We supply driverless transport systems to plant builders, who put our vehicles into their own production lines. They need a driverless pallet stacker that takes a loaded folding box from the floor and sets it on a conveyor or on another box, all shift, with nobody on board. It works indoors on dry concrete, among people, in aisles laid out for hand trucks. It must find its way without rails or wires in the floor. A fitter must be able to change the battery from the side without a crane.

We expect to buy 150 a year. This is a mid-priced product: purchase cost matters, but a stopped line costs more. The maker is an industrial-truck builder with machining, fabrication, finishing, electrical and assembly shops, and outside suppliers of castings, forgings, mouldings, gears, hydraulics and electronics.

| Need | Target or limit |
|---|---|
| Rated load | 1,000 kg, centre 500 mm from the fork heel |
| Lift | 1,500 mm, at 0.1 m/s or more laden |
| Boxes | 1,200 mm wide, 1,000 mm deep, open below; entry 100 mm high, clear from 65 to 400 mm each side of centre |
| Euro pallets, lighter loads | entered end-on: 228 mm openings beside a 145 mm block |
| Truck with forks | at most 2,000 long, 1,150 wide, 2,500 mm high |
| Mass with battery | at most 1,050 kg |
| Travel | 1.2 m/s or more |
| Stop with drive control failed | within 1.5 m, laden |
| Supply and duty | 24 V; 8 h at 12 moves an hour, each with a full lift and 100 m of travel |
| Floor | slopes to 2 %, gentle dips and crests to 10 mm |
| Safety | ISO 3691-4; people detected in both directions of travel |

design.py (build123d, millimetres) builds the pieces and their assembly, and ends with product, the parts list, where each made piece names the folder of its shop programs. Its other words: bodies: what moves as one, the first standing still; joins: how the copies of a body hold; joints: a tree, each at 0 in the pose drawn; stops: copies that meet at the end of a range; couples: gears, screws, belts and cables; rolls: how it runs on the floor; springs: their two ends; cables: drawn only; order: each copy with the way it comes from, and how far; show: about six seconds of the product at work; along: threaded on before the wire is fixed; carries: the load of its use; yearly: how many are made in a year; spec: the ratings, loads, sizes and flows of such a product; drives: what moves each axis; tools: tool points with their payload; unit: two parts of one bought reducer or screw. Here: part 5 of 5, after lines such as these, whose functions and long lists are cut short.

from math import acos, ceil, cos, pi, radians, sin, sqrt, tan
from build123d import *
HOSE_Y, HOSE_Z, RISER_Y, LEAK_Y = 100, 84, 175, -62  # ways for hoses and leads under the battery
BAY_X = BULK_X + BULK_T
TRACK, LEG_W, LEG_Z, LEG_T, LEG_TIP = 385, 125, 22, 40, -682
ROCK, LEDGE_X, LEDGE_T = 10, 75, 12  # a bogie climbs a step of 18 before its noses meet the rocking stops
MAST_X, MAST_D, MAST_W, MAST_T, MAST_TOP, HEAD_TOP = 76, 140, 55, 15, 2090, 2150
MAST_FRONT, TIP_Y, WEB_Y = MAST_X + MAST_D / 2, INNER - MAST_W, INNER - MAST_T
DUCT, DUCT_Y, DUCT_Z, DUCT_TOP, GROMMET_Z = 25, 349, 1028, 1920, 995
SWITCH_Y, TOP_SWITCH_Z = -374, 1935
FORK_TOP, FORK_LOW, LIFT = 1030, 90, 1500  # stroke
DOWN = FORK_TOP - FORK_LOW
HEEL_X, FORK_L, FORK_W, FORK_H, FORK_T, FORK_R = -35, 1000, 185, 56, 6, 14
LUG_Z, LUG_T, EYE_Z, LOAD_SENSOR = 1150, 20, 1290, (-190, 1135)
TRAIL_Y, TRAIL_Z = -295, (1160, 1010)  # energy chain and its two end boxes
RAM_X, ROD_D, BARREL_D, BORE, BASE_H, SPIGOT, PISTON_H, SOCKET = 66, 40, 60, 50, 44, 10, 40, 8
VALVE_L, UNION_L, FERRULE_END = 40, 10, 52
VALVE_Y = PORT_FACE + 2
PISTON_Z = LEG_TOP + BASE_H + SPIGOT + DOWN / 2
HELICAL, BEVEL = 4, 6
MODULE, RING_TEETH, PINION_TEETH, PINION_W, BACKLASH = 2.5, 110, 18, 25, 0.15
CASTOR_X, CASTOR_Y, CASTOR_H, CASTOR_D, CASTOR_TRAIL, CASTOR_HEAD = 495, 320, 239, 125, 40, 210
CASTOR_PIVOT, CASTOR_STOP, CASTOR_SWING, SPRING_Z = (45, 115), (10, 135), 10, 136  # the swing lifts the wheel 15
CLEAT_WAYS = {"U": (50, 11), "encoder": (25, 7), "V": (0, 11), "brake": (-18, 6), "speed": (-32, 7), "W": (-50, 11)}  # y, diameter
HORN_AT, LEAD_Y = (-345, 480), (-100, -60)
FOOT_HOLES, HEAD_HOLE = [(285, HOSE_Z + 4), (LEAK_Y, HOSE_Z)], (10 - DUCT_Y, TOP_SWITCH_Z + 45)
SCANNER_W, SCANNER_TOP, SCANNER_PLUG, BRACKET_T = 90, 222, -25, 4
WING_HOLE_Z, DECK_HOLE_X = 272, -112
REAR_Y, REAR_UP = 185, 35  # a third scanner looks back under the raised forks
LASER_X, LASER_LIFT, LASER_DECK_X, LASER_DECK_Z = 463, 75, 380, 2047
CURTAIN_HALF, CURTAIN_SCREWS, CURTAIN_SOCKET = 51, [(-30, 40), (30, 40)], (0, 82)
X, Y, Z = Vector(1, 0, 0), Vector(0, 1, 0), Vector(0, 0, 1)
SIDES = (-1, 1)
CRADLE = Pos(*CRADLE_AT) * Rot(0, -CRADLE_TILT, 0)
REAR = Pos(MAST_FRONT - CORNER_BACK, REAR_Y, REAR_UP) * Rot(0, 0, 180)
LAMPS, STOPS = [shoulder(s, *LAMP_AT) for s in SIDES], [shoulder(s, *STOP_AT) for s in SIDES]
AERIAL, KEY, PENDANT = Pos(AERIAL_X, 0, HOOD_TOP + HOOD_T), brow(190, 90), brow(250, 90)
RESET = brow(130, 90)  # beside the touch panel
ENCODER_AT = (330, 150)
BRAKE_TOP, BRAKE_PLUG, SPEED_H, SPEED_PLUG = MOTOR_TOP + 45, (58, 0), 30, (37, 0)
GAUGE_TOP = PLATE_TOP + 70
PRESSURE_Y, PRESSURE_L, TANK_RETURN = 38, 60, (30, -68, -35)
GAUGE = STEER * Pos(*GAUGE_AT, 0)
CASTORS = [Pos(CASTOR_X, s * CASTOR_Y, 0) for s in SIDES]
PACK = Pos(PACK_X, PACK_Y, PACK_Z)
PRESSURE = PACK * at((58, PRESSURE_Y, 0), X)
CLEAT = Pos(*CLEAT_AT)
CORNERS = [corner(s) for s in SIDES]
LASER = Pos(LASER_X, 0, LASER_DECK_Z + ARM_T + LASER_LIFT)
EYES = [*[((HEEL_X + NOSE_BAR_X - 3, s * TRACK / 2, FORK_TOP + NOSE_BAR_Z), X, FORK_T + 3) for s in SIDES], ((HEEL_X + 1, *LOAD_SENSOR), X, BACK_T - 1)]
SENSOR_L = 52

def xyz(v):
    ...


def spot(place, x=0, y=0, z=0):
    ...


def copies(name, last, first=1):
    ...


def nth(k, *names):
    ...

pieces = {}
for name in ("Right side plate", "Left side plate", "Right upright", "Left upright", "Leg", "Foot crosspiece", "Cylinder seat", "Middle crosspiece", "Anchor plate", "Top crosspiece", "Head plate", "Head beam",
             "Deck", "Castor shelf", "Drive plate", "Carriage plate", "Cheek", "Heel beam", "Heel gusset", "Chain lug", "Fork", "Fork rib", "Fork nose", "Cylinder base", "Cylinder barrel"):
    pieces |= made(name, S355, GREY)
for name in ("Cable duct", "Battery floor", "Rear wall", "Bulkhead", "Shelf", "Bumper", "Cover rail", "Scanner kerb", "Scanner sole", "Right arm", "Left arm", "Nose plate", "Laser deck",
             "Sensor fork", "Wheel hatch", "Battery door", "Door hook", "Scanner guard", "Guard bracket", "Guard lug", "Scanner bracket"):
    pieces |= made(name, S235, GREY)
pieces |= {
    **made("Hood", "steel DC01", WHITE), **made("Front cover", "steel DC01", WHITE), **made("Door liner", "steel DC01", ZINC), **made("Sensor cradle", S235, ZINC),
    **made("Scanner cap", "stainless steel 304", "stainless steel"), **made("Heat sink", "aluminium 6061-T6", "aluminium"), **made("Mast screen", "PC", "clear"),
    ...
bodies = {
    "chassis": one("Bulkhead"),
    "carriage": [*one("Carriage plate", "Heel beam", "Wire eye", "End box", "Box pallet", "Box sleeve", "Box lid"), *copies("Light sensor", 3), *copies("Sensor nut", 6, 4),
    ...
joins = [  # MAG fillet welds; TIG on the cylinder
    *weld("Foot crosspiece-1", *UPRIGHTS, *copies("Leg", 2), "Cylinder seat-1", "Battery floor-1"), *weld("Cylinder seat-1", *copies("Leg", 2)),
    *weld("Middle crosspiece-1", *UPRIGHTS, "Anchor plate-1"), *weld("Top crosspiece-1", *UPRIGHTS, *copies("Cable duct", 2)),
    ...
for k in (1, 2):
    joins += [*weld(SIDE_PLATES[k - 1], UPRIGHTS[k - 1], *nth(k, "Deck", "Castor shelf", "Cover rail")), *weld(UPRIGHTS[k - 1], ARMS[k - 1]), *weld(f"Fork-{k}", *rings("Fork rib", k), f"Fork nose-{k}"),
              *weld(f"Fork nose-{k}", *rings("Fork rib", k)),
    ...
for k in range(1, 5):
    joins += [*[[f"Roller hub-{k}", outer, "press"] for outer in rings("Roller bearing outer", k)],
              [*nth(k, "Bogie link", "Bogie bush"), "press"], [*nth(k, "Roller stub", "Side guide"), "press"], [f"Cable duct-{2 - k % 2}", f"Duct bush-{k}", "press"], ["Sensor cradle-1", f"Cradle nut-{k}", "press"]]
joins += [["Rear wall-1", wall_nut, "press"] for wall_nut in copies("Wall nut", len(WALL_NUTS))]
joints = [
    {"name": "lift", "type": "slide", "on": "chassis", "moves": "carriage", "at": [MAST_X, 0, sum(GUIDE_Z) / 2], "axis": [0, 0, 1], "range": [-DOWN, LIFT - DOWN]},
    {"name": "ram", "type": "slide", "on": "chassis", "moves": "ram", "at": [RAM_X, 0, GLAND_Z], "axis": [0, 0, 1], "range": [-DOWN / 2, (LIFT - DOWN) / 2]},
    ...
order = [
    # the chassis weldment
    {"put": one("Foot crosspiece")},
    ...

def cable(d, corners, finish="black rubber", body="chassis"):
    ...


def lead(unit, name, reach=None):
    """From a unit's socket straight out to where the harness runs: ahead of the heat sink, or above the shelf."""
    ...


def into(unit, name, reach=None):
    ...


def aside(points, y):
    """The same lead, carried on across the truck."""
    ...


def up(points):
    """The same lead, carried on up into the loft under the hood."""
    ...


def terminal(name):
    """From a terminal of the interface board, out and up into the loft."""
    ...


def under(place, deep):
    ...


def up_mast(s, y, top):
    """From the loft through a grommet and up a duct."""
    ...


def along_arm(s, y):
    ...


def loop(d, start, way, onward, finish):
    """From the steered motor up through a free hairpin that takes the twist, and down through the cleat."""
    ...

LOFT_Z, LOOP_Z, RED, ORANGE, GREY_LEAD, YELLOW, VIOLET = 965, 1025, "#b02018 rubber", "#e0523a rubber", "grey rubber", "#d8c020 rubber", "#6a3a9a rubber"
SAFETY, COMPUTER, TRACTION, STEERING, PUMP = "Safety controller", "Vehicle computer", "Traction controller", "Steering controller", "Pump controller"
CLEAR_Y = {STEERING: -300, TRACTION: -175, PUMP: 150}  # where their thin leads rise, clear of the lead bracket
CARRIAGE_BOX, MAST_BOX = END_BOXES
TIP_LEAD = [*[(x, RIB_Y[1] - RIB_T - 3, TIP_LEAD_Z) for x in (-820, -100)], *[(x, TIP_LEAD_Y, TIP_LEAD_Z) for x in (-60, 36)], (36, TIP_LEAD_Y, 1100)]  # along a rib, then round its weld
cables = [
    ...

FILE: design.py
    cable(6, [*lead(COMPUTER, "board"), *terminal("can")[::-1]], VIOLET),
    *[cable(5, [*under(place, 14), *terminal(name)[::-1]]) for place, name in zip(LAMPS, ("right lamp", "left lamp"))],
    cable(5, [*up([(BAY_X + 36, *HORN_AT), (560, *HORN_AT)]), *terminal("horn")[::-1]]),
    cable(5, [*up([spot(PACK, 108), spot(PACK, 135)]), *terminal("valve")[::-1]]),
    cable(5, [*up([(117 + SENSOR_L, SWITCH_Y, HOSE_Z), (230, SWITCH_Y, HOSE_Z), (310, -RISER_Y, HOSE_Z), (400, -RISER_Y, HOSE_Z), (400, -RISER_Y, 400), (400, -168, 640)]), *terminal("low switch")[::-1]], GREY_LEAD),
    cable(5, [(117 + SENSOR_L, SWITCH_Y, TOP_SWITCH_Z), (187, SWITCH_Y, TOP_SWITCH_Z), (187, *HEAD_HOLE), (MAST_FRONT - 17, *HEAD_HOLE),
              *up_mast(-1, DUCT_Y - 6, DUCT_TOP)[::-1], *terminal("top switch")[::-1]], GREY_LEAD),
    cable(8, [spot(MAST_BOX), spot(MAST_BOX, z=-70), *terminal("forks")[::-1]]),

    *[cable(5, [Vector(tip) + X * SENSOR_L, Vector(tip) + X * 110, *[(x, s * (TRACK / 2 + y), z) for x, y, z in TIP_LEAD], *rest],
            GREY_LEAD, "carriage") for (tip, _, _), s, rest in zip(
        EYES, SIDES, ([(8, TRAIL_Y, 1100), spot(CARRIAGE_BOX, 0, -28, 31)], [(-10, 215, 1100), (-10, -225, 1100), (-10, -240, 1145), spot(CARRIAGE_BOX, 25, -15, 13)]))],
    cable(5, [Vector(EYES[2][0]) + X * SENSOR_L, (36, *LOAD_SENSOR), (36, -215, 1172), (5, -240, 1172), spot(CARRIAGE_BOX, 25, 12, 28)], GREY_LEAD, "carriage"),
    *[cable(10, [*lead(COMPUTER, name, GROMMET_Z - 6), *along_arm(s, DUCT_Y + 4), spot(LASER, -125, s * 25, 11), spot(LASER, -77, s * 25, 11)], ORANGE) for s, name in zip(SIDES, ("right laser", "left laser"))],
    cable(5, [*lead(COMPUTER, "obstacle", GROMMET_Z - 6), *along_arm(1, DUCT_Y - 6), (325, 120, MAST_TOP + 7), (350, 0, LASER_DECK_Z - 5), (520, 0, LASER_DECK_Z - 5), (520, 0, 1952),
              spot(CRADLE, -30, *CURTAIN_SOCKET), spot(CRADLE, 3, *CURTAIN_SOCKET)], GREY_LEAD),
    # stop circuit
    *[cable(6, [*under(place, 47), *into(SAFETY, name, 945)], YELLOW) for place, name in zip(STOPS, ("right stop", "left stop"))],
    *[cable(7, [*up([spot(place, SCANNER_PLUG, 0, SCANNER_TOP + 12), spot(place, SCANNER_PLUG, 0, WING_HOLE_Z), spot(place, DECK_HOLE_X, 0, WING_HOLE_Z)]), *into(SAFETY, name)], YELLOW)
      for place, name in zip(CORNERS, ("right scanner", "left scanner"))],
    cable(7, [spot(REAR, SCANNER_PLUG, 0, SCANNER_TOP + 12), spot(REAR, SCANNER_PLUG, 0, 300), (118, REAR_Y, 450), (118, REAR_Y, GROMMET_Z), (200, REAR_Y, GROMMET_Z),
              *into(SAFETY, "rear scanner", GROMMET_Z)], YELLOW),
    loop(7, (*SPEED_PLUG, BRAKE_TOP + SPEED_H + 10), "speed", [*up(aside([spot(CLEAT, 0, CLEAT_WAYS["speed"][0], -45)], CLEAR_Y[TRACTION] - 10)), *into(SAFETY, "speed")], YELLOW),
    cable(6, [*up(aside(lead(TRACTION, "brake", 480), CLEAR_Y[TRACTION] - 30)), *into(SAFETY, "brake in")], YELLOW),
    loop(6, (*BRAKE_PLUG, BRAKE_TOP), "brake", [*up(aside([spot(CLEAT, 0, CLEAT_WAYS["brake"][0], -35)], CLEAR_Y[TRACTION] - 20)), *into(SAFETY, "brake")], YELLOW),
    *[cable(6, [*under(place, deep), (440, 60, 945), *into(SAFETY, name, 945)], YELLOW) for place, deep, name in ((KEY, 30, "mode"), (RESET, 47, "reset"), (PENDANT, 25, "pendant"))],
    cable(6, [*up([spot(GAUGE, z=GAUGE_TOP), spot(GAUGE, z=450), (640, 190, 520)]), (450, 190, LOFT_Z), *into(SAFETY, "angle")], YELLOW),
    cable(5, [*up([(100, ENCODER_AT[0] - 25, 140), (100, FOOT_HOLES[0][0], 140), (100, *FOOT_HOLES[0]), (260, *FOOT_HOLES[0]), (320, RISER_Y + 2.5, HOSE_Z + 9.5), (396, RISER_Y + 2.5, HOSE_Z + 9.5)]),
              *into(SAFETY, "height")], YELLOW),
    cable(5, [*up([spot(PRESSURE, z=PRESSURE_L), spot(PRESSURE, z=PRESSURE_L + 40)]), (450, 240, LOFT_Z), *into(SAFETY, "pressure")], YELLOW),
    cable(5, [spot(MAST_BOX, 0, -5), spot(MAST_BOX, 0, -5, -40), *into(SAFETY, "forks", 945)], YELLOW),
    *[cable(5, [*up(lead("Line contactor", name, reach)), *into(SAFETY, name)], YELLOW) for name, reach in (("coil", 520), ("mirror", 490))],
    *[cable(5, [*up(aside(lead(unit, "torque off", 474), y)), *into(SAFETY, unit)], YELLOW) for unit, y in CLEAR_Y.items()],
    cable(5, [*lead(SAFETY, "valve"), *terminal("enable")[::-1]], YELLOW),
]

PAYLOAD, PROOF_BAR = 1000, 180  # the cylinder is proved at a third over the relief valve's 135 bar
product = {
    "name": "Driverless fork-over pallet stacker",
    "yearly": 150,
    "pieces": pieces,
    "bodies": bodies,
    "joins": joins,
    "joints": joints,
    "stops": [{"joint": "lift", "at": -DOWN, "between": ["Carriage plate-1", "Leg-1"]}, {"joint": "lift", "at": LIFT - DOWN, "between": ["Mast roller-2", "Head plate-1"]},
              {"joint": "ram", "at": -DOWN / 2, "between": ["Piston-1", "Cylinder base-1"]}, {"joint": "ram", "at": (LIFT - DOWN) / 2, "between": ["Stop tube-1", "Gland-1"]},
              *[{"joint": f"bogie {k}", "at": s * ROCK, "between": [f"Bogie link-{2 * k}", f"Rocking stop-{4 * k - back}"]} for k in (1, 2) for s, back in zip(SIDES, (3, 0))],
              *[{"joint": f"castor arm {k}", "at": end, "between": nth(k, "Castor arm", "Castor fork")} for k in (1, 2) for end in (0, CASTOR_SWING)],
              *[{"joint": f"latch {k}", "at": end, "between": nth(k, "Latch grip", "Door latch")} for k in range(1, 5) for end in (0, 90)]],
    "springs": [{"copy": f"Castor spring-{k}", "from": [f"castor {k}", xyz(spot(place, -CASTOR_TRAIL, 0, CASTOR_HEAD))], "to": [f"castor arm {k}", xyz(spot(place, -CASTOR_TRAIL, 0, SPRING_Z))]}
                for k, place in enumerate(CASTORS, 1)],
    "couples": [
        {"follows": "ram", "drive": "lift", "ratio": 0.5, "cable": True},
        {"follows": "steering pinion", "drive": "steering", "ratio": -RING_TEETH / PINION_TEETH, "between": ["Steering pinion-1", "Slewing gear-1"]},
        {"follows": "measuring pinion", "drive": "steering", "ratio": -RING_TEETH / PINION_TEETH, "between": ["Measuring pinion-1", "Slewing gear-1"]},
        {"follows": "lay shaft", "drive": "traction", "ratio": -BEVEL, "between": ["Lay shaft-1", "Wheel shaft-1"], "unit": True},
        {"follows": "traction rotor", "drive": "lay shaft", "ratio": -HELICAL, "between": ["Input pinion-1", "Lay shaft-1"], "unit": True},
    ],
    "drives": [
        # 5 N m x 24 x 0.92 at 3,000 rpm: 1.5 m/s
        {"joint": "traction", "by": ["Motor stator-1", "Motor rotor-1"], "rated": 110, "peak": 300, "speed": 750, "brake": True},
        # 1.27 N m x 35 x 6.11 x 0.9
        {"joint": "steering", "by": ["Steering gearbox-1", "Steering shaft-1"], "rated": 244, "peak": 700, "speed": 84},
        # 50 mm piston at 125 bar, 135 bar at the relief valve (113 % of the rated load's 120), halved by the chains; 7 L/min; the "brake" is the check valve
        {"joint": "lift", "by": ["Cylinder barrel-1", "Piston-1"], "rated": 12200, "peak": 13200, "speed": 120, "brake": True},
    ],
    "tools": [{"on": "Fork-1", "at": [HEEL_X - FORK_L / 2, 0, FORK_TOP], "payload_kg": PAYLOAD}],
    "rolls": {"along": [1, 0, 0], "driven_by": "traction",
              "wheels": [["traction", "Wheel tread-1"], *[[f"load roller {k}", f"Roller tyre-{k}"] for k in range(1, 5)], *[[f"castor wheel {k}", f"Castor wheel-{k}"] for k in (1, 2)]]},
    "carries": [{"on": copies("Fork", 2), "newtons": 9.81 * PAYLOAD}],
    "cables": cables,
    "order": order,
    "show": [{"move": {"lift": -880}, "seconds": 1.5}, {"move": {"traction": 400}, "seconds": 1.5}, {"move": {"steering": 70}, "seconds": 0.7}, {"move": {"steering": 0}, "seconds": 0.7},
             {"move": {"lift": 500}, "seconds": 2}, {"move": {"traction": 0}, "seconds": 1.5}, {"move": {"lift": 0}, "seconds": 1}],
    "spec": {"grams": 910000, "volts": 24, "run_hours": 8, "loads": [{"in": "Cylinder barrel-1", "bar": PROOF_BAR}],
             "flows": [{"of": "hydraulic oil", "bar": PROOF_BAR, "in": [RAM_X, VALVE_Y + VALVE_L - 4, HOSE_Z], "out": [RAM_X, 0, PISTON_Z - 20], "bore": 7}]},
}
